**Product**
A corded four-wheel robot that cleans the floor and walls of garden swimming ponds.

**Who needs it**
- Owners of ponds where algae film grows on stone and liner, and leaves and grit settle.
- Our buyer is a pool-equipment brand that sells through dealers and reopens our price every year.

**Use**
- Ponds up to 12 x 6 m and 4 m deep; the whole floor covered within an hour.
- Scrubs film loose; climbs vertical walls.
- Draws at least 12 m³/h off the floor, keeps back grains of 0.5 mm, holds at least 4 litres of debris.
- Drives out by itself up a 1-in-6 shallow entry, still draining up to 8 litres of water.
- Emptied from above without tools. Parts that wear are changed with a screwdriver.

**Limits**
- At most 11 kg without cable; carried by one hand.
- Fits our trolley's bay: 550 long, 480 wide, 320 mm high.
- Everything electrical IP68 at 4 m; water 5 to 40 °C; left outdoors in the sun.
- A 12 mm test finger, 80 mm long, must not touch the pump's rotor.

**Must work with**
- Our poolside box: 30 V DC, 150 W, RS-485 data on the same cable. It stands 3.5 m from the water, at the middle of a long side.

**Volume and cost**
- 20,000 a year, counted over a family of models that share the mouldings.
- Factory cost at most €230 without the cable, with room to fall at each price round.

**The maker**
- A plastics moulder with an assembly hall.
- No plastics welding equipment.
- Eight people assemble by hand, so about 40 minutes a robot.

## Design

**What the pond asks**

Two load cases pull apart. Under water the robot should weigh almost nothing, or it can't climb. At the shallow entry it carries its full weight: 10 kg plus 8 litres of draining water is 177 N. A 1-in-6 slope takes 29 N of that, and I allow 18 N for rolling. That is 47 N at a 100 mm wheel radius, or 2.4 N m a side. This case sizes the drive.

The cable must reach the far bottom corner: 3.5 m, then 8.5 m across, then 4 m down, 16 m in all. I take 18 m of floating cable. Its 0.75 mm² cores have 0.84 Ω there and back, so 4.5 A loses 3.8 V and leaves 26 V. The motors are therefore 24 V types.

**One jet to lift and to press**

The pump that draws in dirt also has to hold the robot on a wall. A 72 mm propeller of 32 mm pitch at 2,850 rpm would move 5.9 l/s without slip. I count on 5 l/s (18 m³/h), to be tested. Through the 73 mm outlet that is 1.2 m/s and about 5.9 N of thrust.

If the jet leaves square to the floor, all 5.9 N press on the wall, and wet friction of 0.4 gives 2.4 N of grip. I estimate the weight in water at 3 N, so the robot slides down. If it leaves straight back, it lifts well but nothing keeps the wheels on. I tilt the axis 25° up toward the rear: 5.3 N lift and 2.5 N press.

The 3 N depends on trim. Foam floats sit high at front and rear and inside the brush drums, with the motors low between them, so it should sink upright. The centres of weight and buoyancy have yet to be worked out.

**Two motors for four wheels and a brush**

Four wheel motors would be simple to lay out, but they add two gear motors (0.84 kg) and four more pressure seals. The price target speaks against that. One gear motor a side drives both wheels and half the brush, and the robot steers by the speed difference.

The motor gives 1.3 N m at 60 rpm. Driving the wheel directly would need a reducer three times as strong, and the brush would still need its own drive. Instead I mould an 87-tooth ring gear into the front wheel and drive it with a 27-tooth acetal pinion. The wheel turns at 18.6 rpm, or 0.19 m/s, with 1.3 x 3.22 x 0.9 = 3.8 N m. The same ring turns a 17-tooth brush gear at 95 rpm. The bristle tips run at 2.5 times ground speed, so they scrub.

The rear wheel is reached by a 35-tooth idler and a stainless layshaft. It is 193 mm across against 200 in front, so its ring has 84 teeth; the two ground speeds agree within 0.1%. One pinion serves eight places, 160,000 a year from one tool.

At the 2 A current limit the motor gives about 3.3 N m, or 120 N on a tooth. With module 2 and 8 mm width that is 120 / (8 x 2 x 0.35) = 21 MPa, and 25 MPa in the 17-tooth brush gear, which acetal carries as a short peak, wet and without grease. The rings' teeth are ASA, which wears faster. Their fatigue strength has to be calculated and their wear tested with grit; if they don't last, the rings become acetal inserts. The motor's nose sits in a slot of the chassis wall, which sets the gear centres. The side cover bears the pinion's hub next to the wheel, so the shaft doesn't overhang.

**Keeping the air in**

Only one block holds air. Separate pots for three motors and a board would each need their own cable entry. A T-shaped cup takes them all, with the gear motors across its bar, the pump motor in its stem and the board under its flange.

We can't weld, so the cup is screwed to the base plate over a moulded EPDM cord, squeezed from 3 to 2.25 mm. The 22 screws stand 29 to 44 mm apart. At 4 m the water presses with 0.04 MPa and helps to close the joint. The 4 mm plate spans about 100 mm: 0.75 x 0.04 x 100² / 4² = 19 MPa. Plain polypropylene would creep under that, so plate and cup are PP with 30% glass, whose own creep in 40 °C water is still to be calculated. Each motor shaft has two lip seals rated for 5 bar, and every wet part of a motor is stainless 316.

The motors lose about 51 W as heat (2 x 11 W and 29 W) inside a plastic cup. Each has a 110 °C cut-out, but running in 40 °C water must be tested, after a sum of the windings' temperature. If that comes near the cut-out, the cans need a metal path to the water.

**Dirt in, dirt out**

Two brush rollers, 98 mm across, meet at a thin support. Their bristles reach 1.5 mm past the tyres as moulded, about 0.5 mm once these are stretched on, and bend on the floor. Behind them lies an intake of 240 x 13.7 mm with a soft trailing lip. I expect a quarter of the flow to come in through seams, which leaves 3.75 l/s and 1.1 m/s in the intake.

The water rises through a flat duct and a rubber flap into a canister above the motors. A bag would be cheaper, but wet leaves have to be picked out of it by hand. The canister has a cage moulded round 400 micron mesh, and its front is a door with a push button. Inside it measures 233 x 185 x 111 mm, less 0.26 litres for the hump over the pump motor: 4.5 litres.

**Materials and shapes for the moulds**

At 20,000 sets moulds pay for nearly everything, so walls are mostly 3 mm with about 0.6° of draft. The sunlit shells are ASA, the separate gears acetal, the tyres and brush sleeves TPU, and the canister PP. Mesh and flaps are die-cut. The layshaft is turned and milled from bar. Motors, seals, connectors, pressure sensor and screws are bought.

**Cable and assembly**

The cable enters the handle recess through a moulded strain relief. A fork under the nose takes the pull. The inner cable is clamped, lies in an open slot and ends in a sealed plug, so cable and motor block come out separately.

The pressure sensor, supply socket and motors go into the cup first, then the board with its leads plugged in, then gasket and base plate, and the block is leak-tested. The chassis gets brush, floats and nose with cable; the block follows from below. Propeller and guide tube go in through the tail. Gears, covers, wheels, canister and lid close the job.

For service, two screws free the guide tube round a jammed propeller. A wheel comes off after its hub cap and one screw.

**Check against the brief**

- Floor in an hour: 72 m² / (0.19 m/s x 0.24 m) is 26 minutes of straight travel. Turns and overlap are to be tested.
- Scrubbing: to be tested. A strip of about 14 mm under the centre support gets suction but no bristles. This stays open: the innermost tufts have to lean in under the support.
- Walls: to be tested. The margin is 2.3 N, and some 0.4 kg of sand in the canister uses it up. So the controller gives the walls a run of their own, started with the canister just emptied. Up to 36 m x 4 m of wall takes 53 minutes of straight travel, too long to share the floor's hour.
- 12 m³/h off the floor: 13.5 estimated, to be tested. The seam leakage comes from a body that opens without seals; if the flow falls below 12, the lid's rim must get one.
- Grains of 0.5 mm: missed at the duct. The 0.4 mm mesh holds them, but the duct's foot has no seal, and gaps of up to 0.9 mm there let some past. A rubber lip has to close them before release, and the model doesn't have it yet. It must seal on the throat's front and end walls, on the sloping sill and under the door's foot. Its section, its corners and its hold have to be worked out, and how hard it may press before it lifts the canister off its ledges. Then it is to be tested with sand. Stones over 14 mm thick stay outside.
- 4 litres: met, 4.5.
- Shallow entry: met on torque, 2.4 of 3.8 N m a side. The rest must cover brush drag; that and the grip on wet algae are to be tested.
- Emptying: met. Lid, handle and door button need no tool.
- Wear parts: met for tyres and brushes, which need a screwdriver. Missed for the shaft seals, which are pressed into the motors and need a workshop. For these we supply the whole motor block as a leak-tested spare, which a screwdriver can change; its price has to be worked out.
- 11 kg, one hand: not shown yet. I estimate 10 kg, with the grip in the nose; the pieces' masses have to be added up and the first robot weighed.
- Trolley bay: met, about 478 x 428 x 278 mm in 550 x 480 x 320 mm.
- IP68, 5 to 40 °C, sun: to be tested.
- Reach to the far bottom corner: met, 18 m of cable for 16 m.
- Test finger: met. The inner grid's slots narrow to 5.6 mm or less. The tail's gaps are at most 11.5 mm at the mouth, and the blades lie over 80 mm in from there. With a guide tube 6 mm shorter the propeller's screw would lie only 76 mm in, and a finger pushed hard enough to spread the 2.4 mm bars might touch it. So the tube's mouth lies 156 mm from the motor's face. The screw's head ends at 74 mm, which is 82 mm in, beyond the finger's 80 mm. The tube's lower edge stands about 3 mm out of the tail, 16 mm short of the rollers.
- 150 W box: met at rated load, where 118 W at the motors is about 136 W at the box. With both drives at their 2 A limit the motors would take 175 W, so the controller slows the pump then, and keeps it short for the drives' 2.5 A fuse: to be tested. Data runs on a twisted pair.
- €230, with room to fall: not costed. Parts, moulds and labour have to be priced before release. Two drive motors, shared pinions and moulded-in ring gears serve it.
- 40 minutes: to be timed; there are 74 screws.

design.py (build123d, millimetres) builds the pieces and their assembly, and ends with product, the parts list, where each made piece names the folder of its shop programs. Its other words: bodies: what moves as one, the first standing still; joins: how the copies of a body hold; joints: a tree, each at 0 in the pose drawn; after: joints that move first; holds_by: the pair that keeps a setting, or hand, or load; stops: copies that meet at the end of a range; couples: gears, screws, belts and cables; rolls: how it runs on the floor; springs: their two ends; cables: drawn only; order: each copy with the way it comes from, and how far; show: about six seconds of the product at work; comes_out: pulls right out; along: threaded on before the wire is fixed; limbs: a latch, tab or flap that bends as part of its piece; yearly: how many are made in a year; spec: the ratings, loads, sizes and flows of such a product; drives: what moves each axis. Part 1 of 4:

FILE: design.py
"""Corded four-wheel cleaning robot for swimming ponds. It drives toward -y; +x is its left side."""

import functools
from math import acos, atan2, copysign, cos, degrees, hypot, pi, radians, sin, tan

from build123d import *


SIDES = (1, -1)
WALL = 3
DRAFT = 0.01  # per mm of depth, 0.6 degrees
SEAM = 0.6
DRILL_POINT = 0.3  # per mm of diameter, 118 degrees
FAR = 320  # beyond every piece

# Thread-forming screws: (diameter, length, pilot hole, clearance hole)
SCREW, AXLE_SCREW, BOARD_SCREW = (3.5, 13, 2.7, 4), (4.2, 16, 3.3, 4.7), (2.9, 9.5, 2.3, 3.2)
GLASS_SCREW, GLASS_BOARD_SCREW = (3.5, 13, 3, 4), (2.9, 9.5, 2.5, 3.2)  # wider pilots in glass-filled plastic
BOSS_D, AXLE_BOSS_D, SMALL_BOSS_D = 7.6, 9, 5.9
PIN_D, PIN_PLAY = 4, 0.3
RUN, PILOT = 0.12, 0.1  # play a side, of a plain bearing and of a spigot

# Gears
MODULE, PRESSURE_ANGLE, GEAR_WIDTH, BACKLASH = 2, 20, 8, 0.4
FRONT_RING, REAR_RING, PINION, IDLER, BRUSH_GEAR = 87, 84, 27, 35, 17
INNER_GEAR_X, OUTER_GEAR_X, PINION_LENGTH, PINION_HUB_D = 132, 157, 16.5, 14
SHAFT_D, SHAFT_FLAT, BORE_PLAY, SLEEVE_D, IDLER_STUB_D, LAYSHAFT_X = 8, 3, 0.14, 12, 12, 123
LEAD_IN, PINION_ENTRY, FLAT_RAMP, JOURNAL_D, LAYSHAFT_COLLAR_X = 1, 2, 2.5, 6, 131.7
SHAFT_END_X = OUTER_GEAR_X + GEAR_WIDTH + 0.3  # the end screw tightens on steel, not on the gears
END_THREAD, END_PITCH, END_THREAD_DEPTH, END_DRILL = 4, 0.7, 12, (3.3, 15)


def toward(centre, distance, angle):
    return centre[0] + distance * cos(radians(angle)), centre[1] + distance * sin(radians(angle))


def bearing_of(a, b):
    return degrees(atan2(b[1] - a[1], b[0] - a[0]))


# Axes across the robot: (y, z)
FRONT_R, REAR_R, WHEELBASE = 100, 96.5, 230
FRONT_AXLE, REAR_AXLE = (-WHEELBASE / 2, FRONT_R), (WHEELBASE / 2, REAR_R)
PINION_DROP, BRUSH_DROP = 20, 48.6
DRIVE_AXIS = toward(FRONT_AXLE, (FRONT_RING - PINION) * MODULE / 2, -PINION_DROP)
LAY_AXIS = toward(REAR_AXLE, (REAR_RING - PINION) * MODULE / 2, 180 + PINION_DROP)
BRUSH_AXIS = toward(FRONT_AXLE, (FRONT_RING - BRUSH_GEAR) * MODULE / 2, 180 + BRUSH_DROP)
IDLER_REACH = (PINION + IDLER) * MODULE / 2
IDLER_RISE = degrees(acos(hypot(LAY_AXIS[0] - DRIVE_AXIS[0], LAY_AXIS[1] - DRIVE_AXIS[1]) / 2 / IDLER_REACH))
IDLER_AXIS = toward(DRIVE_AXIS, IDLER_REACH, bearing_of(DRIVE_AXIS, LAY_AXIS) + IDLER_RISE)

# Wheels: heights count outward from the rim's inner edge
WHEEL_X, REAR_OFFSET, RIM_WIDTH, FACE_HEIGHT, FACE_WALL, TYRE_DEPTH = 155, 22, 34, 33, 3.8, 7.4
SPOKES, REAR_SPOKE_ANGLE = 5, 37
WHEEL_RIBS, RIB_FOOT, TYRE_STRETCH, RIM_BARB, TYRE_OVERHANG = 10, 17.5, 0.012, 0.7, 1.2
SCOOP = [(7, 23, 2), (46, 65, 2), (14, 82, 60), (-29, 73, 12), (-27, 39, 10), (-13, 19, 3)]
POCKET = [(5, 24, 2), (39, 60, 3), (13, 75, 55), (-19, 68, 9), (-23, 40, 5), (-10, 21, 2)]
POCKET_FLOOR = [(1, 26, 2), (32, 58, 3), (12, 69, 50), (-14, 64, 6), (-17, 41, 4), (-6, 26, 2)]
POCKET_STEPS = [(SCOOP, (-0.5, 0), (1.2, 2.4)), (POCKET, (-0.4, -0.5), (3.2, 1)), (POCKET_FLOOR, (3, 0), (5.6, 2))]  # outline, then depth and inset of its top and its floor
TREADS, TREAD_DEPTH, TREAD_BAND, TYRE_WIDTH = 18, 2.8, 10, 37
FRONT_SOCKET_X, REAR_SOCKET_X, SOCKET_R, GUSSET_R = 147, 160, 14.75, 40
STUB_FOOT_X, STUB_HEAD_X, STUB_SKIRT, STUB_R, STUB_BORE_R, CAP_R = 144, 180, 13.5, 11.3, 8.7, 14.5
CAP_BEAD, CAP_BEAD_DEPTH, CAP_DISC_Z, CAP_RAMP, CAP_SLIT = 0.35, 5, 3.4, 0.8, 2.5
CAP_DIMPLE = (1.4, 0.5)  # radius, depth

# Brush
BRUSH_R, CARRIER_R, CARRIER_WALL, CARRIER_X, CARRIER_LENGTH, DRUM_WALL = 49, 38.5, 7, 5, 117.5, 3.5
TUFT_ROWS, TUFTS, TUFT_PITCH, TUFT_D, TUFT_TIP_D = 24, 14, 8.1, 4, 5
FLOOR_ROWS, SPLAYED_TIP_D = 2, 7.4  # the rows that the floor presses on
BRUSH_SHAFT_R, BRUSH_HEX, BRUSH_HEX_X, BUSH_D, BUSH_X, BUSH_SEAT_X = 9, 15, 112, 24, 123, 138
BRUSH_FLOAT_Z, BRUSH_FLOAT_BORE, CARRIER_STRETCH = (3.5, 114), 23, 0.022
SUPPORT_STUB_R, SUPPORT_STUB_X, SUPPORT_WEB = 7, 15, 3.6
SUPPORT_SCREW, SUPPORT_HOOK = (-128.4, -124.95, 103), (-112, -109, 48)  # wall's front y, wall's back y, z
HOOK_WIDTH, HOOK_NECK, HOOK_REACH = 8, 3.8, 3

# Body: side outline at the seam (y, z, radius), and how far each side bulges toward the middle
SEAM_X, FLANK_X, FLANK_EDGE = 131, 146, 9
BODY = [(-199, 19, 28), (-199, 157, 50), (-151, 207.5, 100), (-102, 220, 300), (8, 235.5, 400), (186, 231.5, 18), (229, 210, 25), (246, 176, 30), (238, 85, 90), (187, 29.5, 60), (-100, 29.5, 40), (-135, 19, 60)]
BULGE = [12, 11, 3, 2.5, 2.5, 2.5, 2.5, 2.5, 2.5, 2.5, 2.5, 2.5]
NOSE_SEAM = [(135, -121.6), (133.5, -165, 90), (119, -194, 40), (96, -216)]
NOSE_PANEL = [(102, -167, 2), (127, -160, 2), (118, -189, 6), (90, -202, 3)]
DRUM_R, DRUM_ROOT_X, DRUM_X = 89, 117, 152.5
DRUM_TRIM = [(-230, 20.5), (-138, 20.5), (-103, 31), (0, 31), (0, 200), (-230, 200)]
FENDER_X, ARCH_R = 166, 101
FENDER_ROOT = [(183, 230, 8), (98, 230, 8), (-32, 212, 8), (-22, 125, 8), (70, 60, 8), (205, 120, 8), (206, 214, 8)]
FENDER_FACE = [(180, 212, 5), (99, 208.5, 5), (88, 204, 5), (33, 148, 5), (90, 90, 5), (186, 130, 5), (187, 204, 5)]
DRUM_SEAM_Z = 92
GUARD_R, GUARD_X, GUARD_WALL, GUARD_POST_D = 91, 170.5, 2.8, 14
GUARD_POSTS = [(68, 45), (68, -45)]  # radius, and angle from the line through the layshaft
COVER_SCREWS = [(-100, 165, DRUM_X), (-118, 48, DRUM_X), *[(*toward(REAR_AXLE, r, PINION_DROP + a), FLANK_X) for r, a in GUARD_POSTS]]  # y, z, the cover's x

# Chassis
CHASSIS_X, CHASSIS_INSET, CHASSIS_ROOM_X, CHASSIS_WAIST_Z = 129.5, 4, 126, 130
HOOD_TOP, HOOD_CORNER, HOOD_WALL = 147.7, 41.5, 3.3
HOOD_BACK = [(-FAR, 0), (-111.8, 0), (-112.2, 82.5, 6), (-128.4, 96.5, 5), (-128.4, 110, 10), (-127.4, 116), (-127.8, 160), (-FAR, 160)]
THROAT_Z, THROAT_TOP, INTAKE_WIDTH, INTAKE_Y = 20, 67, 240, (-108.7, -95)
WELL_FRONT = [(-127.1, FAR), (-124.9, 98, 4), (-109.3, 84, 8), (-108.7, 23), (-95, 23), (-94.6, 60), (-88, THROAT_TOP)]
WELL_WAIST = [(-84.6, THROAT_TOP), (-60, CHASSIS_WAIST_Z), (60, CHASSIS_WAIST_Z)]
THROAT_BACK = [(-92.6, 0), (-92, 58.5), (-84.6, 65.5)]
THROAT_FOOT = [(-140, THROAT_Z + 0.5), (-92.3, THROAT_Z)]
LIP_RIB = [(-95, 21), (-94.8, 15.4), (-95.4, 15.2), (-95.4, 14.2), (-94.8, 13), (-92.5, 13), (-92.4, 21)]
BULKHEAD_Y, BULKHEAD_S, TAIL_Z = (107, 111), 48, 170
TAIL = [(180, 0), (197, FAR), (FAR, FAR), (FAR, 0)]
LEDGE_Y, LEDGE_Z, LEDGE_X = (5, 40), 131.5, 121.2
PLATE_SCREW_X, PLATE_SCREW_YS = 132, (-78, 14, 152)
CABLE_SLOT = (138, 84, 4, 18)  # y, z, half width, height over the base plate's tongue
CLAMP_AT, CLAMP_SPAN, CLAMP_SEAT_X, CLAMP_WALL, CLAMP_RIB = (-20, 157), 13, 134.8, 3.5, 0.8
APRON_NOTCH, RECESS_NOTCH = 57, (103.2, 177)  # half widths, and the last one's z
HINGE, HINGE_X, HINGE_GAP, LUG, LID_OPENS = (222, 224), 85, 4.8, 3.6, 100
HINGE_LUG = [(210, 212), (216.5, 229.5, 5), (227.5, 229.5, 5), (228.5, 201)]
ROLLER, ROLLER_D, ROLLER_WIDTH = (252, 178), 20, 12
ROLLER_LUG = [(239.5, TAIL_Z), (258.5, TAIL_Z), (258, 184, 6), (230.5, 196)]
FLOAT_X, FLOAT_PEGS, FLOAT_PEG_D, FLOAT_TOP, FLOAT_FOOT = (60, 123), (76, 107), 4.4, 236, 130
FLOAT_PEG_Y, FLOAT_PEG_TOP, FLOAT_BACK = 122, 195, 178
FRONT_FLOAT_X, FRONT_FLOAT_Y, FRONT_FLOAT_Z, FRONT_PEGS, FRONT_PEG_TOP = (8, 124), (-124.4, -109.8), (99, 182), (36, 96), 140

# Nose and handle recess
RECESS = [(101, -121, 10), (97, -155, 60), (89, -196, 22)]
RECESS_FLOOR_Z, RECESS_RIM_Z = 160, 207.4
RECESS_BACK = [(-FAR, RECESS_FLOOR_Z), (-143, RECESS_FLOOR_Z, 14), (-128, 185, 8), (-122.5, 189, 5), (-110, FAR), (-FAR, FAR)]
RECESS_SEAM, RECESS_STEP, RECESS_EDGE = [(-134, 206), (-135, 199, 5), (-161, 178, 10), (-166, 150), (-110, 150), (-110, 206)], 0.8, 1.5
GRIP_WELL, GRIP_RIB = [(44, -220), (44, -164, 8)], (60, -200.4, -198, 157)  # the rib's half length, y from, to, and top
CLIP_NOTCH = (32, 5, 1)  # x, width, height
NOSE_SCREWS = [(-28, -156), (28, -156), (-76, -153), (76, -153)]
RELIEF_AT, RELIEF_LEAN, RELIEF_D, RELIEF_LENGTH, RELIEF_MOUTH = (-62, -172, 171), 15, 20, 56, 8
RELIEF_NECK_Y, RELIEF_HOLE_D, RELIEF_FLAT, RELIEF_GROOVE_D, RELIEF_FLANGE, RELIEF_BORE_D = -1.5, 20, 7.5, 14, 4, 8.5
JACKET = (6, RELIEF_LENGTH + 4)  # along the strain relief
KEEPER, KEEPER_SCREW_X, KEEPER_BOSS = (-26, 10.5, 11.5), -20, 7.5  # x from, to, half width
SHELF = [(-47, -215), (-47, -158.5, 6), (-115, -158.5), (-115, -215)]
CABLE_D, INNER_CABLE_D = 12, 6
CATCH_Y, CATCH_Z, CATCH_HALF = -114.5, 204, 14

# Lid: y, crown, spine edge x and z, spine foot x and z, edge z
LID_ROWS = [(-152, 220, 45, 217.5, 85, 212.5, 209), (-130, 232, 47, 229, 82, 221, 217), (-104, 244, 50, 240, 80, 228.5, 224), (-65, 258.5, 56, 253, 79, 238.5, 232.5), (-25, 268.5, 61, 262.5, 78, 246, 240.5),
            (20, 274.5, 62, 267.5, 78, 251, 245.5), (65, 276.5, 61, 269.5, 78, 252, 246), (110, 275.5, 60, 269, 77, 251, 244), (155, 272.5, 58, 267, 74, 248.5, 242.5), (200, 268, 55, 264, 72, 245, 240.5), (244, 262, 52, 259, 70, 241, 237.5)]
LID_X, LID_SKIRT_Z, LID_TAIL_Z, TONGUE_X = 135, 208, 231.5, 96
LID_PLAN = [(47, -146, 6), (54, -135, 3), (92, -132, 5), (93.5, -121, 2), (142, -121), (142, 167), (108, 222, 20), (45, 236, 100)]
LID_BACK = [(-FAR, 150), (239, 150), (237, 237, 4), (203, 265, 30), (180, 290), (-FAR, 290)]
WINDOW = [(57, -25, 5), (80, -36, 10), (123, -46, 4), (110, 80, 12), (79, 99, 10), (58, 108, 6)]
WINDOW_WALL, WINDOW_LEDGE, BOND = 2.2, 4.5, 0.1
GRILLE_SLOTS, GRILLE_PITCH, GRILLE_Y, GRILLE_LENGTH, SLOT = 14, 5.4, 114, 15, 2.8
HOLD_DOWN_X, HOLD_DOWNS = 114.5, [(-76, 224), (96, 222.1)]  # y, z of the ribs that keep the canister on its seat
GILL_SLOTS, GILL_PITCH, GILL_AT, GILL_LENGTH, GILL_ANGLE = 10, 6.3, (66, 120), 13, 30
BUTTON = [(0, -132.4), (22, -132, 4), (23.5, -106, 4), (0, -105.6), (-23.5, -106, 4), (-22, -132, 4)]
BUTTON_PLATE = [(-133, 232, 1), (-105, 245.2, 1), (-105, 241.6), (-133, 228.4)]
LATCH_PIVOT, LATCH_HALF, LATCH_PIN_D, LATCH_TRAVEL = (-115, 228.5), 11.7, 3, 12  # the pivot lies over the hook, so a load doesn't open it
LATCH_BODY = [(-116.8, 237.8), (-116.8, 232.3), (-118.7, 231, 2), (-118.7, 225.5, 2.5), (-113.9, 223.5), (-113.8, 203.8), (-117.3, 203.8), (-117.3, 202.8), (-112.8, 197), (-111.2, 197), (-111, 231, 2.5),
              (-113.3, 232.5), (-113.3, 239.5)]
LATCH_STOPS = (-113.95, -106.6)
BRACKET_Z, BRACKET_WALL, BRACKET_SCREW, SPRING_Y, SPRING_D, SPRING_WIRE, SPRING_TOP = LID_SKIRT_Z, 2.5, (32, -106), -124, 8, 0.8, 229.5

# Motor block
PLATE_Z, PLATE_WALL, PLATE_X, PLATE_FRONT = 29.5, 4, 141, -91.9
PLATE_TOP = PLATE_Z + PLATE_WALL
FLANGE_Z, FLANGE, FLANGE_WIDTH = 43.6, 4, 12.3
GASKET_D, GASKET_SQUEEZED, CHANNEL, CHANNEL_RIB, CHANNEL_TOP = 3, 2.25, 4.2, 2.4, 40.5
HOUSING_WALL, BAR_R, BAR_X, STEM_R, HOUSING_LEAN = 4, 19.5, 107, 33, 1.6
FOOTPRINT = [(107.6, -79.2, 1), (107.6, -38, 1), (50, -38, 8), (35, 117, 1)]
FLANGE_SCREWS = [(18, -87.3), (52, -87.3), (86, -87.3), (115.7, -80), (115.7, -37), (87, -29.9), (57.6, -29.7), (53.5, 10), (49.8, 48), (45.8, 90), (22, 125.1)]
NOSE_D, NOSE_THREADED, NUT_AF, NUT, O_RING = 24, 14, 30, 6, (26, 2)  # M24 x 1.5 noses
NOSE_LENGTH, NOSE_PILOT_D, SEAL_OD, SEAL_WIDTH = 22.5, 21, 16, 7
SEAL_SEAT = NOSE_LENGTH - 2 * SEAL_WIDTH - LEAD_IN
GROOVE, NOSE_FLAT, SEAT_RIB_R, SEAT_RIB_DROP = (2.7, 1.4), 11, 16, 8
GEAR_MOTOR_D, GEARBOX, GEAR_MOTOR_LENGTH = 36, 28, 77
PUMP_FACE, PUMP_RISE, PUMP_D, PUMP_LENGTH, PUMP_SHAFT = (88, 106), 25, 63, 85, 70
PUMP_FLANGE, PUMP_FLAT, CRADLE_X, CRADLE_YS, CRADLE_PLAY = 9, 30.5, 18, (31, 7), 0.15  # y of the ribs under and over the motor's tail
PORT_AT, SENSOR_D, SOCKET_D = (70, 62), 12, 16  # M12 x 1.5 and M16 x 1.5
SOCKET_BACK, SOCKET_THREADED, SOCKET_LENGTH, COUPLING_D, COUPLING, PLUG_D, PLUG_LENGTH = 8, 11, 21, 12, 8, 15, 38  # M12 x 1 coupling of IEC 61076-2-111
GRID_SCREW_R, GRID_S, GRID_R, GRID_SLOTS, GRID_WALL = 25, 12.5, (32, 44), 32, 2.5
GRID_WINDOWS, GRID_BAR = (16, 46.5), 2.5
TUBE_SCREW, TUBE_R, TUBE_FLANGE, TUBE_END, TUBE_BARS, BAR_PITCH, BAR_DEPTH = (38, 34), 37.6, 43, 156, 5, 12, 12
TAIL_OPENING = TUBE_FLANGE + 1.5
APRON, SILL_X, SILL_Y, SILL_Z = [(57.7, -80, 4), (56.6, 53, 16)], 61.5, (159.8, 162.8), 58.5
PROPELLER_S, PROPELLER_R, PROPELLER_HUB, BLADES, BLADE_SWEEP, BLADE_PITCH, BLADE, BLADE_EDGE = 54, 36, (15, 15.8), 3, 90, 32, 2.4, 0.9
BOARD_SIZE, BOARD_THICKNESS, BOARD_HOLE_X, BOARD_HOLE_YS, BOARD_BOSS = (88, 76), 1.6, 40, (-1, 32), 9
BOARD_AT = (0, -27, FLANGE_Z - BOARD_THICKNESS)
DRAIN_AT, DRAIN_FLAP, DRAIN_SCREW, DRAIN_ROOT, FLAP = (84, 118), (56, 64), (17, -25), -18, 1.5
COLLAR_D, COLLAR = 7, 1.2  # a flap's washer seats on it and squeezes the rubber by a fifth
KEEL_RIBS, KEEL_PITCH, KEEL_Y = 4, 16, (-20, 75)
PLUGS = {"supply": (-17, 28), "pump": (2, 28), "sensor": (16, 28), "left": (17, -27), "right": (-17, -27)}  # the sockets, from the board's middle
SACHET, SACHET_X, SACHET_DROP, MOTOR_CAN_R = (40, 26, 8), 56, 22.5, 17.4

# Filter canister
CAGE_FRONT, CAGE_BACK, CAGE_X, CAGE_WALL, CAGE_DRAFT = -84.5, 103, 120.5, 3, 0.009
CAGE = [(CAGE_FRONT - 10, 104.9), (CAGE_BACK, 107), (CAGE_BACK, 221.5), (CAGE_FRONT - 10, 223.6)]
SADDLE, SADDLE_X = [(-27, 95), (CAGE_BACK + 21, 174), (CAGE_BACK + 21, 95)], 40  # over the pump motor
CAGE_BAYS, CAGE_SPANS, CAGE_REAR_WINDOWS = [(3, 36), (48, 111)], [(-66, -10), (-2, 44), (50, 96)], [(171, 215), (114, 165)]
CAGE_SIDE_WINDOWS = [(-66, -8, 113, 165), (-66, -8, 171, 216), (-2, 96, 114, 128), (-2, 96, 138, 165), (-2, 96, 171, 215)]  # y from, to, z from, to
CAGE_HANDLE, CAGE_HANDLE_WIDTH, CANISTER_LIFT = [(55, 222), (46, 244, 12)], 16, 200
CLOSURE_Y, CLOSURE_TOP, CLOSURE_WING, DUCT_WALL_Y = -108.3, 192, (124.6, 62.5), CAGE_FRONT - CAGE_WALL
CLOSURE_SCREWS = [(-100, 97), (100, 97)]
FLAP_SCREWS = [(-90, 182), (0, 182), (90, 182)]
DUCT_WINDOW, INTAKE_FLAP, FLAP_ROOT = (206, 36, 152), (220, 62, 159), 16  # width, height, centre z
DOOR_HINGE, KNUCKLE_R, CAGE_LUG_X, DOOR_LUG_X, DOOR_OPENS = (-80, 100.3), 4.2, (108.5, 113), (113.4, 117.6), 105
DOOR_ARM, DOOR_ARM_HALF = [(CAGE_FRONT - 1, 217.5), (-41, 217.9), (-41, 219.7), (CAGE_FRONT - 1, 220.1)], 13
DOOR_BUTTON, DOOR_BUTTON_HALF, DOOR_BUTTON_TRAVEL = [(-60, 219), (-60, 222.4), (-53, 222.3), (-44, 219.5), (-44, 219)], 10, 7
DOOR_LIP_X, DOOR_LIP_END = (57, 77), -68
DOOR_LIP = [(DUCT_WALL_Y, 222), (DUCT_WALL_Y, 227.4), (CAGE_FRONT, 227.5), (DOOR_LIP_END, 227), (DOOR_LIP_END, 225.5), (-72, 223.8), (CAGE_FRONT, 223.6), (CAGE_FRONT, 222)]
MESH, MESH_X, MESH_Y, MESH_Z, MESH_CORNER = 0.5, 114, (-69, 98.5), (111, 217.8), 2
MESH_NOTCHES = {"top": (12.5, -41), "floor": (45.2, -7.6), "rear": (45.2, 168)}  # round the door's button and the saddle: half width, and where they end
SADDLE_MESH = (39, -5.5, 111)  # half width, and from and to along the slope


# Angles of the gears in mesh, from +y toward +z
def meshed(angle, teeth, centre, other_teeth, other_centre):
    line = bearing_of(centre, other_centre)
    return line + 180 + 180 / other_teeth - (angle - line) * teeth / other_teeth


def inside_ring(angle, teeth, centre, other_teeth, other_centre):
    line = bearing_of(centre, other_centre)
    return line + (angle - line - 180 / teeth) * teeth / other_teeth


FRONT_ANGLE = 180
DRIVE_ANGLE = inside_ring(FRONT_ANGLE, FRONT_RING, FRONT_AXLE, PINION, DRIVE_AXIS)
BRUSH_ANGLE = inside_ring(FRONT_ANGLE, FRONT_RING, FRONT_AXLE, BRUSH_GEAR, BRUSH_AXIS)
IDLER_ANGLE = meshed(DRIVE_ANGLE, PINION, DRIVE_AXIS, IDLER, IDLER_AXIS)
LAY_ANGLE = meshed(IDLER_ANGLE, IDLER, IDLER_AXIS, PINION, LAY_AXIS)
REAR_MESH = 180 + PINION_DROP + 180 / REAR_RING + (LAY_ANGLE - 180 - PINION_DROP) * PINION / REAR_RING
REAR_ANGLE = REAR_MESH + round((FRONT_ANGLE - REAR_SPOKE_ANGLE - REAR_MESH) * REAR_RING / 360) * 360 / REAR_RING

PUMP = Plane((0, *PUMP_FACE), x_dir=(-1, 0, 0), z_dir=(0, *toward((0, 0), 1, PUMP_RISE)))
RELIEF = Plane(RELIEF_AT, x_dir=(1, 0, 0), z_dir=(0, *toward((0, 0), 1, 90 - RELIEF_LEAN)))
NECK_AT = Vector(RELIEF_AT) + Vector(0, RELIEF_NECK_Y, 0)


def axle(side, centre, x=0.0, angle=0.0, way=1):
    """A plane on an axis across the robot, looking outward on that side (way -1: inward)."""
    return Plane((side * x, *centre), x_dir=(0, *toward((0, 0), 1, angle)), z_dir=(side * way, 0, 0))


def facing(point, way=(0, 0, 1)):
    return Plane(tuple(point), z_dir=way)


def pump_yz(along, up):
    return toward(toward(PUMP_FACE, along, PUMP_RISE), up, PUMP_RISE + 90)


def bulkhead_z(y, along):
    """Height at y of the plane that lies square to the pump's axis."""
    centre = pump_yz(along, 0)
    return centre[1] - (y - centre[0]) / tan(radians(PUMP_RISE))


def both(half):
    return [*half, *[(-u, *rest) for u, *rest in reversed(half)]]


def box_corners(u0, u1, v0, v1, radius=0):
    return [(u0, v0, radius), (u1, v0, radius), (u1, v1, radius), (u0, v1, radius)]


def outline(corners, inset=0.0):
    """A closed line through corners (u, v, radius), with its sides moved in by inset (one number, or one a side)."""
    count, points = len(corners), [Vector(c[0], c[1]) for c in corners]
    insets = inset if isinstance(inset, list) else [inset] * count
    hand = copysign(1, sum(points[k - 1].cross(points[k]).Z for k in range(count)))
    along = [(points[(k + 1) % count] - points[k]).normalized() for k in range(count)]
    inward = [Vector(-d.Y, d.X) * hand for d in along]
    moved, turns, reach = [], [], []
    for k, corner in enumerate(corners):
        slide = (insets[k] - insets[k - 1] * inward[k - 1].dot(inward[k])) / along[k - 1].dot(inward[k])
        moved.append(points[k] + inward[k - 1] * insets[k - 1] + along[k - 1] * slide)
        turns.append(atan2(along[k - 1].cross(along[k]).Z, along[k - 1].dot(along[k])) * hand)
        radius = corner[2] if len(corner) > 2 else 0
        reach.append(radius and max(radius - copysign(1, turns[k]) * (insets[k - 1] + insets[k]) / 2, 0.4) * tan(abs(turns[k]) / 2))
    room = [0.96 * (moved[(k + 1) % count] - moved[k]).length / max(reach[k] + reach[(k + 1) % count], 1e-6) for k in range(count)]
    reach = [r * min(1, room[k - 1], room[k]) for k, r in enumerate(reach)]
    edges = []
    for k in range(count):
        start, end, after = moved[k] - along[k - 1] * reach[k], moved[k] + along[k] * reach[k], (k + 1) % count
        if reach[k]:
            edges.append(Edge.make_three_point_arc(start, moved[k] + (along[k] - along[k - 1]).normalized() * reach[k] * tan(abs(turns[k]) / 4), end))
        edges.append(Edge.make_line(end, moved[after] - along[k] * reach[after]))
    return Wire(edges)


def prism(plane, corners, start, end, inset=0.0):
    return Solid.extrude(Face(plane.offset(start) * outline(corners, inset)), plane.z_dir * (end - start))


def tapered(plane, corners, *levels):
    """An outline drawn through levels of (height, inset)."""
    return Solid.make_loft([plane.offset(height) * outline(corners, inset) for height, inset in levels], ruled=True)


def through(corners, half=FAR, inset=0.0):
    """A side outline, drawn across the robot."""
    return prism(Plane.YZ, corners, -half, half, inset)


def block(x0, x1, y0, y1, z0, z1):
    return prism(Plane.XY, box_corners(x0, x1, y0, y1), z0, z1)


def turned(plane, *profile):
    """A profile of (radius, height, corner radius) revolved about the plane's normal."""
    return plane * Solid.revolve(Face(Plane.XZ * outline(profile)), 360, Axis.Z)


def rod(plane, diameter, start, end):
    return Solid.make_cylinder(diameter / 2, end - start, plane.offset(start))


def post(plane, diameter, start, end):
    """A drafted post that has its diameter at the free end."""
    return turned(plane, (0, start), (diameter / 2 + DRAFT * abs(end - start), start), (diameter / 2, end), (0, end))


def drill_hole(plane, diameter, mouth, tip):
    """A blind hole that ends in the drill's point."""
    return turned(plane, (0, mouth), (diameter / 2, mouth), (diameter / 2, tip + DRILL_POINT * diameter), (0, tip))


def waisted(plane, diameter, start, end):
    """A hole that two drafted pins make, meeting in its middle."""
    mouth = diameter / 2 + DRAFT * (end - start) / 2
    return turned(plane, (0, start), (mouth, start), (diameter / 2, (start + end) / 2), (mouth, end), (0, end))


def boss(plane, start, end, screw=SCREW, diameter=BOSS_D):
    """A screw boss, rooted 1 mm into the wall, with its pilot hole."""
    root, pilot = start - copysign(1, end - start), screw[2] / 2
    return turned(plane, (0, root), (diameter / 2 + DRAFT * abs(end - root), root), (diameter / 2, end), (pilot, end), (pilot - DRAFT * abs(end - start), start), (0, start))


def teeth(count, thin, tip, root):
    """Involute teeth between two radii, each flank thinned; the first tooth lies on +x."""
    pitch = count * MODULE / 2
    base = pitch * cos(radians(PRESSURE_ANGLE))
    involute = lambda r: tan(acos(base / r)) - acos(base / r)
    half = lambda r: degrees((pi * MODULE / 4 - thin) / pitch + involute(pitch) - involute(max(r, base)))
    foot, edges = max(base + 0.1, root), []
    for k in range(count):
        spot = lambda r, way, step=0: Vector(*toward((0, 0), r, (k + step) * 360 / count + way * half(r)))
        flank = lambda way: [spot(r, way) for r in (foot, (2 * foot + tip) / 3 + 0.4, tip)]
        rising, falling = flank(-1), flank(1)[::-1]
        edges += [Edge.make_line(spot(root, -1), rising[0])] if foot > root else []
        edges += [Edge.make_three_point_arc(*rising), Edge.make_line(rising[2], falling[0]), Edge.make_three_point_arc(*falling)]
        edges += [Edge.make_line(falling[2], spot(root, 1))] if foot > root else []
        edges.append(Edge.make_line(spot(root, 1), spot(root, -1, 1)))
    return Wire(edges)


def spur(count):
    return Face(teeth(count, BACKLASH / 4, (count / 2 + 1) * MODULE, (count / 2 - 1.25) * MODULE))


def d_bore(length, entry=0):
    """The seat of a shaft with two flats: round as deep as entry, and with a lead-in at both ends."""
    radius, flat, flare = (SHAFT_D + BORE_PLAY) / 2, SHAFT_FLAT + BORE_PLAY / 2, DRAFT * length / 2
    mouth, wide = radius + flare + 0.4, flat + flare + LEAD_IN + 0.5
    bore = turned(Plane.XY, (0, -1), (mouth, -1), (mouth, 0), (radius + flare, 0.4), (radius, length / 2), (radius + flare, length - 0.4), (mouth, length), (mouth, length + 1), (0, length + 1))
    across = [(wide, -2), (wide, entry - 0.5), (flat + flare, entry + LEAD_IN), (flat, length / 2), (flat + flare, length - LEAD_IN), (wide, length + 0.5)]
    return bore & prism(Plane.XZ, both(across), -SHAFT_D, SHAFT_D)


def flats(start, flat=SHAFT_FLAT):
    return [block(side * flat, side * FAR, -FAR, FAR, start, FAR) for side in SIDES]


# ---------------------------------------------------------------- skin


def skin_section(x, wall, angle=0):
    """The body's outline at x; past the seam it rolls by angle round the flank's edge."""
    rise, fall = sin(radians(angle)), cos(radians(angle))
    out = (abs(x) + FLANK_EDGE * rise) / SEAM_X
    insets = [b * (out**4 - 1) + FLANK_EDGE * (1 - fall) + wall * fall * hypot(1, 4 * b * out**3 / SEAM_X) for b in BULGE]
    return Plane.YZ.offset(x + (FLANK_EDGE - wall) * rise) * outline(BODY, insets)


@functools.cache
def middle_skin(wall):
    return Solid.make_loft([skin_section(23 * k, wall) for k in range(-6, 7)])


@functools.cache
def flank_skin(wall):
    """The left side as one body: flank, drum behind the front wheel, and fender over the rear one."""
    start, lap = FLANK_X - FLANK_EDGE, bool(wall)
    shell = Solid.make_loft([skin_section(start - 6 * k - lap * (k == 6), wall) for k in range(6, 0, -1)] + [skin_section(start, wall, a) for a in (0, 24, 47, 69, 90)])
    drum = post(axle(1, FRONT_AXLE), 2 * (DRUM_R - wall), DRUM_ROOT_X - lap, DRUM_X - wall) & tapered(Plane.YZ, DRUM_TRIM, (DRUM_ROOT_X - 2, wall - 0.4), (DRUM_X + 1, wall + 1))
    fender = Solid.make_loft([Plane.YZ.offset(x - wall) * outline(corners, 0.8 * wall) for x, corners in ((start, FENDER_ROOT), (FENDER_X, FENDER_FACE))], ruled=True)
    arch = turned(axle(1, REAR_AXLE), (0, CHASSIS_X), (ARCH_R + wall - 2, CHASSIS_X), (ARCH_R + wall, FENDER_X + 1), (0, FENDER_X + 1))
    return shell + drum + (fender - arch)


def hood_frame(inset=0.0):
    return prism(Plane.XZ, both([(CHASSIS_X, -10), (CHASSIS_X, HOOD_TOP, HOOD_CORNER)]), 110, FAR, inset)


def cover_trims(past=0.0):
    """What the chassis, the hood, the nose and the base plate take of the side's body."""
    return [block(0, CHASSIS_X + SEAM + past, NOSE_SEAM[0][1] - 8, FAR, -FAR, FAR), hood_frame(-SEAM - past),
            prism(Plane.XY, both(NOSE_SEAM), 115, FAR, -SEAM / 2 - past),
            tapered(Plane.YZ, box_corners(PLATE_FRONT - SEAM, FAR, -FAR, TAIL_Z + SEAM), (100, -2.4 - past), (PLATE_X + 0.3 + past, -past))]


def socket_r(x):
    return SOCKET_R - DRAFT * (x - CHASSIS_X)


@functools.cache
def make_left_cover():
    inside, sleeve_x = FLANK_X - WALL, INNER_GEAR_X + PINION_LENGTH + 0.4
    with BuildPart() as cover:
        add(flank_skin(0))
        add(flank_skin(WALL), mode=Mode.SUBTRACT)
        for trim in cover_trims():
            add(trim, mode=Mode.SUBTRACT)
        add(block(CHASSIS_X, FAR, -FAR, FRONT_AXLE[0] - DRUM_R + 1, DRUM_SEAM_Z - 0.5, DRUM_SEAM_Z + 0.5), mode=Mode.SUBTRACT)
        # Bearing of the layshaft
        bore, end = SLEEVE_D / 2 + RUN, sleeve_x + REAR_OFFSET - 0.8
        add(turned(axle(1, LAY_AXIS), (0, inside + 1), (10.7, inside + 1), (10.4, sleeve_x + WALL), (bore + 2.9, sleeve_x + WALL), (bore + 2.7, end), (0, end)))
        add(turned(axle(1, LAY_AXIS), (0, inside - 1), (7.8, inside - 1), (7.6, sleeve_x), (bore, sleeve_x), (bore + 0.2, end - 0.4), (bore + 1.6, end + 1), (0, end + 1)), mode=Mode.SUBTRACT)
        # Outer bearing of the drive shaft, on the hub of the wheel's pinion
        bore, end = PINION_HUB_D / 2 + RUN, OUTER_GEAR_X - 0.4
        add(post(axle(1, DRIVE_AXIS), 2 * (bore + 2.6), DRUM_X - 1, end))
        add(turned(axle(1, DRIVE_AXIS), (0, DRUM_X - WALL - 1), (bore, DRUM_X - WALL - 1), (bore + 0.08, end - 0.4), (bore + 1.5, end + 1), (0, end + 1)), mode=Mode.SUBTRACT)
        # The axle sockets locate the cover: the front one in a collar, the rear one in a slot
        seat, hub = socket_r(inside) + PILOT, SOCKET_R + 0.6
        add(post(axle(1, FRONT_AXLE), 2 * (seat + 2.7), DRUM_X - 1, inside))
        add(turned(axle(1, FRONT_AXLE), (0, inside - 1), (seat + 1.5, inside - 1), (seat, inside + 0.5), (socket_r(FRONT_SOCKET_X) + PILOT, FRONT_SOCKET_X), (hub, FRONT_SOCKET_X), (hub + 0.1, DRUM_X + 1), (0, DRUM_X + 1)), mode=Mode.SUBTRACT)
        with BuildSketch(Plane.YZ.offset(inside - 1)):
            with Locations(REAR_AXLE):
                SlotCenterToCenter(SEAM, 2 * seat)
            with Locations(BRUSH_AXIS):
                Circle(BRUSH_SHAFT_R + 1.5)
            with Locations(*[(y, z) for y, z, _ in COVER_SCREWS]):
                Circle(SCREW[3] / 2)
        extrude(amount=DRUM_X - inside + 2, mode=Mode.SUBTRACT)
    return cover.part


def make_right_cover():
    with BuildPart() as cover:
        add(make_left_cover())
        mirror(about=Plane.YZ, mode=Mode.REPLACE)
    return cover.part


def bowl(wall):
    return tapered(Plane.XY, both(RECESS), (RECESS_FLOOR_Z - 20, 1.85 - wall), (230, -0.4 - wall))


def recess(wall):
    """The handle recess, grown by wall. A well leads the fingers round the grip and through the hood; a shelf in the right corner carries the strain relief."""
    well = tapered(Plane.XY, both(GRIP_WELL), (HOOD_TOP - 10, 0.4 - wall), (RECESS_FLOOR_Z + 2, -wall))
    return (bowl(wall) & (through(RECESS_BACK, inset=-wall) + well)) - tapered(Plane.XY, SHELF, (RECESS_FLOOR_Z - 10, wall - 0.6), (RELIEF_AT[2] - wall, wall))


def lid_room(past=0.0):
    return tapered(Plane.XY, box_corners(-TONGUE_X - 2, TONGUE_X + 2, -130, -100), (RECESS_RIM_Z - past, -past), (230, -1.3 - past))


def clip_notches(past=0.0):
    x, width, high = CLIP_NOTCH
    return [tapered(Plane.XY, box_corners(side * x - width / 2, side * x + width / 2, -215, -202), (HOOD_TOP, -0.2 - past), (HOOD_TOP + SEAM + high + past, -past)) for side in SIDES]


def make_nose():
    with BuildPart() as nose:
        add(middle_skin(0) & prism(Plane.XY, both(NOSE_SEAM), 125, FAR, SEAM / 2))
        add(middle_skin(WALL) - recess(WALL), mode=Mode.SUBTRACT)
        add(hood_frame(-SEAM), mode=Mode.SUBTRACT)
        add(recess(WALL) & block(-FAR, FAR, NOSE_SEAM[0][1] - 1, 0, 0, RECESS_RIM_Z))
        add(recess(0), mode=Mode.SUBTRACT)
        # The seam on the recess' side walls is a step, since a groove would be an undercut
        add((recess(1) & through(RECESS_SEAM)) - bowl(-RECESS_STEP) - block(-RECESS[2][0], RECESS[2][0], -FAR, FAR, 0, FAR))
        add([lid_room(), *clip_notches()], mode=Mode.SUBTRACT)
        lies_on = lambda body: lambda edge: all(body.shell().distance_to(edge @ t) < 0.05 for t in (0.1, 0.9))
        fillet(nose.edges().filter_by(lies_on(middle_skin(0))).filter_by(lies_on(bowl(0))), RECESS_EDGE)
        add(block(-CATCH_HALF, CATCH_HALF, -119.5, CATCH_Y, CATCH_Z, RECESS_RIM_Z))
        for side in SIDES:
            panel = [(side * x, y, r) for x, y, r in NOSE_PANEL]
            add(prism(Plane.XY, panel, 160, 215) - prism(Plane.XY, panel, 150, 220, 0.9) - middle_skin(0.6), mode=Mode.SUBTRACT)
        add([rod(facing((x, y, RECESS_FLOOR_Z)), SCREW[3], -5, 2) for x, y in NOSE_SCREWS], mode=Mode.SUBTRACT)
        add([rod(facing(NECK_AT), RELIEF_HOLE_D, -4, 1) & block(-FAR, NECK_AT.X + RELIEF_FLAT + 0.15, -FAR, FAR, 0, FAR), rod(facing(NECK_AT + Vector(KEEPER_SCREW_X, 0, 0)), BOARD_SCREW[3], -4, 1)], mode=Mode.SUBTRACT)
    return nose.part


def lid_section(row):
    _, crown, edge_x, edge_z, foot_x, foot_z, side_z = row
    apex = crown + (crown - edge_z) * 2 / 3
    half = [(LID_X + 0.9, side_z - 35), (LID_X - 0.3, side_z, 5), (foot_x, foot_z, 8), (edge_x, edge_z, 7)]
    return [*half, (0, apex, 0.8 * edge_x**2 / (apex - edge_z)), *both(half)[4:]]


@functools.cache
def lid_skin(wall):
    sections = []
    for k, row in enumerate(LID_ROWS):
        before, after = LID_ROWS[max(k - 1, 0)], LID_ROWS[min(k + 1, len(LID_ROWS) - 1)]
        spine, shoulder = (wall * hypot(1, (after[i] - before[i]) / (after[0] - before[0])) for i in (1, 6))
        sections.append(Plane.XZ.offset(-row[0]) * outline(lid_section(row), [wall, shoulder, shoulder, spine, spine, shoulder, shoulder, wall, -wall]))
    return Solid.make_loft(sections)


def lid_bounds(wall):
    return tapered(Plane.XY, both(LID_PLAN), (160, wall - 1), (285, wall + 1)) & through(LID_BACK, inset=wall)


def under_lid(past=0.0):
    """All that lies below the lid's rim."""
    below = through(BODY, inset=-SEAM - past) + block(-FAR, FAR, 150, FAR, 0, LID_TAIL_Z + past) + block(-FAR, FAR, -FAR, 151, 0, LID_SKIRT_Z + past)
    return below - tapered(Plane.XY, box_corners(-TONGUE_X, TONGUE_X, -190, -110), (LID_SKIRT_Z + past, past), (230, past - 1.2))


def window_prism(inset):
    return tapered(Plane.XY, both(WINDOW), (222, inset + 0.4), (284, inset - 0.4))


def hinge_holes(diameter, centre=HINGE):
    return [rod(axle(side, centre), diameter, HINGE_X - 11, HINGE_X + 11) for side in SIDES]


def make_lid(drilled=True):
    seat = WINDOW_WALL + BOND
    with BuildPart() as lid:
        add(lid_skin(0) & lid_bounds(0))
        add((lid_skin(WALL) & lid_bounds(WALL)) - window_prism(-2), mode=Mode.SUBTRACT)
        add(lid_skin(seat + 2.2) & tapered(Plane.XY, both(WINDOW), (190, -2.9), (284, -2.5)), mode=Mode.SUBTRACT)
        add(under_lid(), mode=Mode.SUBTRACT)
        add(window_prism(0) - lid_skin(seat), mode=Mode.SUBTRACT)
        add(window_prism(WINDOW_LEDGE), mode=Mode.SUBTRACT)
        with BuildSketch(Plane.XY.offset(LID_TAIL_Z)):
            for k in range(GRILLE_SLOTS):
                length = min(GRILLE_LENGTH, 6 + 4.5 * min(k, GRILLE_SLOTS - 1 - k))
                with Locations(((k - (GRILLE_SLOTS - 1) / 2) * GRILLE_PITCH, GRILLE_Y + length / 2)):
                    SlotOverall(length, SLOT, rotation=90)
            for side in SIDES:
                with Locations(*[(side * (GILL_AT[0] - 0.25 * k), GILL_AT[1] + k * GILL_PITCH) for k in range(GILL_SLOTS)]):
                    SlotOverall(GILL_LENGTH, SLOT, rotation=side * GILL_ANGLE)
        extrude(amount=50, mode=Mode.SUBTRACT)
        add(prism(Plane.XY, BUTTON, 220, 250, -SEAM), mode=Mode.SUBTRACT)
        for side in SIDES:
            # Bosses of the latch bracket, hold-down ribs and the hinge's lugs
            add(boss(facing((side * BRACKET_SCREW[0], BRACKET_SCREW[1], 0)), 238.5, BRACKET_Z + BRACKET_WALL))
            add([tapered(Plane.XY, box_corners(side * HOLD_DOWN_X - 1, side * HOLD_DOWN_X + 1, y - 5, y + 5), (z, 0.2), (z + 30, -0.1)) & lid_skin(WALL / 2) for y, z in HOLD_DOWNS])
            lug = [(HINGE[0] - 13, 242), (HINGE[0] - 4.6, HINGE[1] - 5, 4.5), (HINGE[0] + 4.6, HINGE[1] - 5, 4.5), (HINGE[0] + 4.9, 240.5)]
            add(through(lug) & tapered(Plane.XY, box_corners(side * HINGE_X - 2, side * HINGE_X + 2, 190, 240), (215, 0.1), (245, -0.2)))
        if drilled:
            add(hinge_holes(PIN_D + PIN_PLAY), mode=Mode.SUBTRACT)
    return lid.part


def make_window():
    with BuildPart() as window:
        add(window_prism(SEAM) & lid_skin(0))
        add(lid_skin(WINDOW_WALL), mode=Mode.SUBTRACT)
    return window.part


# ---------------------------------------------------------------- wheels


def wheel_pockets(radius, under=0.0):
    """One stepped pocket of the face; with under, the same pocket seen from the back of the wall."""
    steps = []
    for corners, *levels in POCKET_STEPS:
        scaled = [tuple(v * radius / FRONT_R for v in c) for c in corners]
        steps.append(tapered(Plane.XY, scaled, *[(FACE_HEIGHT - depth - under, inset - 0.75 * under) for depth, inset in levels]))
    return steps[0] + steps[1:]


def wheel(radius, ring, offset, socket):
    rim, pitch = radius - TYRE_DEPTH, ring * MODULE / 2
    foot, head = socket + 0.4 - WHEEL_X - offset, STUB_HEAD_X - WHEEL_X
    bore = lambda z: STUB_R + RUN + DRAFT * (z + WHEEL_X + offset - STUB_FOOT_X)
    back, bead = FACE_HEIGHT - FACE_WALL, radius - 11.5
    with BuildPart() as part:
        with BuildSketch(Plane.XZ):
            add(Face(outline([(0, 0), (rim + RIM_BARB, 0), (rim + RIM_BARB, 2.2), (rim, 4), (rim - DRAFT * RIM_WIDTH, RIM_WIDTH - 0.5), (bead, RIM_WIDTH - 0.5), (bead - 0.1, RIM_WIDTH + 1.2), (bead - 0.9, RIM_WIDTH + 2), (bead - 2.8, RIM_WIDTH + 2),
                              (bead - 4.6, FACE_HEIGHT - 0.8, 1.5), (bead - 6.5, FACE_HEIGHT - 0.8, 2), (bead - 8, FACE_HEIGHT, 2), (0, FACE_HEIGHT)])))
        revolve(axis=Axis.Z)
        # The ring gear's gaps run the whole depth of the rim
        gaps = [Plane.XY.offset(z).rotated((0, 0, 180 / ring)) * teeth(ring, DRAFT * z - BACKLASH / 2, pitch + 1.25 * MODULE - DRAFT * z, pitch - 0.9 * MODULE - DRAFT * z) for z in (-1, back)]
        add(Solid.make_loft(gaps, ruled=True), mode=Mode.SUBTRACT)
        with PolarLocations(0, SPOKES):
            add(wheel_pockets(radius, FACE_WALL - 0.1))
        with PolarLocations(0, WHEEL_RIBS):
            add(tapered(Plane.XY, box_corners(STUB_R + 1.5, pitch - 6, -1, 1), (RIB_FOOT, 0.15), (back + 0.5, 0)))
        add(turned(Plane.XY, (0, foot), (bore(foot) + 2.8, foot), (bore(head) + 2.8, head - WALL), (CAP_R + 3, head - WALL), (CAP_R + 3.2, back + 1), (0, back + 1)))
        with PolarLocations(0, SPOKES):
            add(wheel_pockets(radius), mode=Mode.SUBTRACT)
        add(turned(Plane.XY, (0, foot - 1), (bore(foot - 1), foot - 1), (bore(head - 0.4), head - 0.4), (bore(head) + 0.4, head), (CAP_R + 0.3, head), (CAP_R + 0.5, FACE_HEIGHT + 1), (0, FACE_HEIGHT + 1)), mode=Mode.SUBTRACT)
    return part.part


def make_front_wheel():
    return wheel(FRONT_R, FRONT_RING, 0, FRONT_SOCKET_X)


def make_rear_wheel():
    return wheel(REAR_R, REAR_RING, REAR_OFFSET, REAR_SOCKET_X)


def make_wheel_guard():
    """Shuts the rear wheel's ring gear from inside; it stands on the flank by two hollow posts."""
    foot, radius = FLANK_X - GUARD_X, GUARD_POST_D / 2
    with BuildPart() as guard:
        with BuildSketch():
            Circle(GUARD_R)
            Circle(STUB_R + 5, mode=Mode.SUBTRACT)
            with Locations((-(REAR_RING - PINION) * MODULE / 2, 0)):
                Circle(PINION_HUB_D / 2 + 1.5, mode=Mode.SUBTRACT)
        extrude(amount=GUARD_WALL)
        for reach, angle in GUARD_POSTS:
            place = facing((*toward((0, 0), reach, angle), 0))
            add(post(place, GUARD_POST_D, 1, foot))
            add([post(place, 2 * (radius - 2.5), GUARD_WALL + 1, foot + 2.5), rod(place, SCREW[3], foot - 1, foot + 3)], mode=Mode.SUBTRACT)
    return guard.part


def tyre(radius):
    """Its bore is drawn as moulded, smaller than the rim that it is stretched over, and closes behind the rim's barb."""
    seat, base, middle, band = (radius - TYRE_DEPTH) * (1 - TYRE_STRETCH), radius - TREAD_DEPTH, RIM_WIDTH / 2, TREAD_BAND / 2
    with BuildPart() as part:
        with BuildSketch(Plane.XZ):
            add(Face(outline([(seat, -TYRE_OVERHANG), (base - 2, -TYRE_OVERHANG), (base - 0.5, 0.7), (base, middle - band - 2), (radius - 0.6, middle - band, 1), (radius - 0.5, middle - 1.2), (radius, middle - 0.6), (radius, middle + 0.6),
                              (radius - 0.5, middle + 1.2), (radius - 0.6, middle + band, 1), (base, middle + band + 2), (base - 0.4, TYRE_WIDTH - 0.5, 4), (radius - 11.3, TYRE_WIDTH, 1.5),
                              (radius - 11.4, RIM_WIDTH - 0.5), (seat - DRAFT * RIM_WIDTH, RIM_WIDTH - 0.5)])))
        revolve(axis=Axis.Z)
        # Each pitch of the tread has a pair of ribs on a pad, and a nub at the shoulder, on both sides
        tread = []
        for way in SIDES:
            top = lambda half, z0, z1, high, at=0: tapered(Plane.YZ, box_corners(at - half, at + half, *sorted((middle + way * z0, middle + way * z1))), (base - 2, -0.5), (high, 0.3))
            tread.append(top(6, band - 1, band + 5, radius - 1.2) + [top(1.4, band - 1.5, middle - 1.2, radius - 0.7, at) for at in (-5, 5)])
            tread.append(top(1.6, middle - 6, middle - 1.2, base + 0.6).rotate(Axis.Z, 180 / TREADS))
        with PolarLocations(0, TREADS):
            add(tread)
    return part.part


def make_front_tyre():
    return tyre(FRONT_R)


def make_rear_tyre():
    return tyre(REAR_R)

def stub_axle(offset):
    """From its foot on the chassis' boss outward; a skirt reaches on to the socket's floor, and the screw draws the snug taper home."""
    head = STUB_HEAD_X + offset + 0.3 - STUB_FOOT_X
    top, bore, groove = STUB_R + DRAFT * head, STUB_BORE_R, head + WALL - CAP_BEAD_DEPTH
    tip = STUB_R - DRAFT * STUB_SKIRT
    with BuildPart() as part:
        with BuildSketch(Plane.XZ):
            add(Face(outline([(AXLE_SCREW[3] / 2, 0), (bore - 0.1, 0, 1), (bore + 0.1, -STUB_SKIRT), (tip - 0.6, -STUB_SKIRT), (tip + DRAFT * 0.6, 0.6 - STUB_SKIRT),
                              (top, head), (CAP_R - 0.4, head), (CAP_R - 0.5, head + WALL), (bore + 0.5, head + WALL), (bore, head + WALL - 0.5),
                              (bore - 0.045, groove + CAP_RAMP), (bore + CAP_BEAD + 0.05, groove), (bore + CAP_BEAD + 0.02, groove - 1.5), (bore - 0.08, groove - 3.4),
                              (bore - DRAFT * (head + 8), WALL, 1), (AXLE_SCREW[3] / 2, WALL)])))
        revolve(axis=Axis.Z)
    return part.part


def make_front_stub():
    return stub_axle(0)


def make_rear_stub():
    return stub_axle(REAR_OFFSET)


def cap_slits():
    """They part the cap's plug into four fingers, which spring into the axle's groove and out again over its ramp."""
    slit = tapered(Plane.XY, box_corners(-STUB_R, STUB_R, -CAP_SLIT / 2, CAP_SLIT / 2), (-10, -0.25), (CAP_DISC_Z, 0))
    return [slit, slit.rotate(Axis.Z, 90)]


def make_hub_cap():
    plug, bead = STUB_BORE_R - 0.1, STUB_BORE_R + CAP_BEAD - 0.03
    with BuildPart() as part:
        with BuildSketch(Plane.XZ):
            add(Face(outline([(0, 5.6 - CAP_DIMPLE[1]), (CAP_DIMPLE[0] - 0.6, 5.6 - CAP_DIMPLE[1]), (CAP_DIMPLE[0], 5.6), (10.5, 5.6, 1), (11.5, 6.2, 1), (CAP_R - 0.2, 6.2, 1.5), (CAP_R - 0.1, CAP_DISC_Z), (plug + 1.4, CAP_DISC_Z), (plug + 1.4, 0), (plug, 0), (plug, -CAP_BEAD_DEPTH),
                              (bead, -CAP_BEAD_DEPTH), (bead, -CAP_BEAD_DEPTH - 1), (plug - 0.5, -9), (plug - 1.8, -9), (plug - 2, CAP_DISC_Z), (0, CAP_DISC_Z)])))
        revolve(axis=Axis.Z)
        add(cap_slits(), mode=Mode.SUBTRACT)
    return part.part


# ---------------------------------------------------------------- chassis


def between_walls(way):
    """The room between the chassis' side walls, widening upward (1) or downward (-1) from the waist."""
    half = lambda z: CHASSIS_ROOM_X + way * 0.009 * (z - CHASSIS_WAIST_Z)
    return prism(Plane.XZ, both([(half(-5), -5), (half(FAR + 5), FAR + 5)]), -FAR - 5, FAR + 5)


def hood_room():
    return tapered(Plane.XZ, both([(CHASSIS_X, -10), (CHASSIS_X, HOOD_TOP, HOOD_CORNER)]), (105, HOOD_WALL + 0.8), (245, HOOD_WALL - 0.5)) & through(HOOD_BACK)


def bulkhead_rib():
    return [(BULKHEAD_Y[0], bulkhead_z(BULKHEAD_Y[0], BULKHEAD_S)), (BULKHEAD_Y[0] + 1.3, FAR), (BULKHEAD_Y[1] - 1.3, FAR), (BULKHEAD_Y[1], bulkhead_z(BULKHEAD_Y[1], BULKHEAD_S + WALL))]


def jet_notch():
    """Open downward; the guide tube comes out through it, flange and all, to free the propeller."""
    return tapered(PUMP, both([(TAIL_OPENING + 1.5, -110), (TAIL_OPENING, TAIL_OPENING, 6)]), (100, 0), (260, 0))


def apron_notch():
    return tapered(Plane.XY, both([(APRON_NOTCH, pump_yz(BULKHEAD_S, APRON[1][1] + 0.8)[0], 8), (APRON_NOTCH, 200)]), (10, -1.6), (bulkhead_rib()[0][1] + 3, 0))


def wall_slots(side):
    """Open downward, and shut by tongues of the base plate: one takes the pilot of the gear motor's nose, one the cable. Outline, and the top of the tongue."""
    y, z, half, high = CABLE_SLOT
    motor, cable = tunnel(DRIVE_AXIS, NOSE_PILOT_D / 2 + PILOT, 60), tunnel((y, z + high / 2 - half), half, 65)
    return [(motor, DRIVE_AXIS[1] - 4)] + [(cable, z - high / 2)] * (side < 0)


def side_holes(side):
    """Holes and slots through a side wall."""
    holes = [post(axle(side, LAY_AXIS), JOURNAL_D + 2 * PILOT, INNER_GEAR_X + 1, CHASSIS_ROOM_X - 3), post(axle(side, BRUSH_AXIS), BUSH_D, BUSH_SEAT_X + 1, BUSH_X) - hood_room()]
    return holes + [prism(Plane.YZ.offset(side * CHASSIS_X), slot, -6, 6) for slot, _ in wall_slots(side)]


def support_holes():
    _, back, z = SUPPORT_HOOK
    slot = box_corners(-HOOK_WIDTH / 2 - 0.3, HOOK_WIDTH / 2 + 0.3, z - HOOK_REACH - 0.8, z + HOOK_NECK + 0.2)
    return [rod(facing((0, *SUPPORT_SCREW[1:]), (0, -1, 0)), BOARD_SCREW[3], -1, 7), tapered(Plane.XZ, slot, (-back - 1, 0), (7 - back, -0.1))]


def clamp_screws():
    return [(CLAMP_AT[0], CLAMP_AT[1] + way * CLAMP_SPAN / 2) for way in SIDES]


def bulkhead_crest():
    """It stands a seam's width under the lid, and lower in the middle, under the window's ledge."""
    under = lambda wall: prism(Plane.XZ, lid_section(LID_ROWS[7]), -121, -99, wall + SEAM)
    ledge = prism(Plane.XZ, both([(74, 200), (78, 290)]), -122, -98) - under(WINDOW_WALL + BOND + 2.2)
    return (through(bulkhead_rib(), CHASSIS_X - 2) & under(WALL + 0.1)) - ledge


def plate_pilots(grown=0):
    return [post(facing((side * PLATE_SCREW_X, y, PLATE_TOP)), SCREW[2] - 0.2 + 2 * grown, -1, 11 + grown) for side in SIDES for y in PLATE_SCREW_YS]
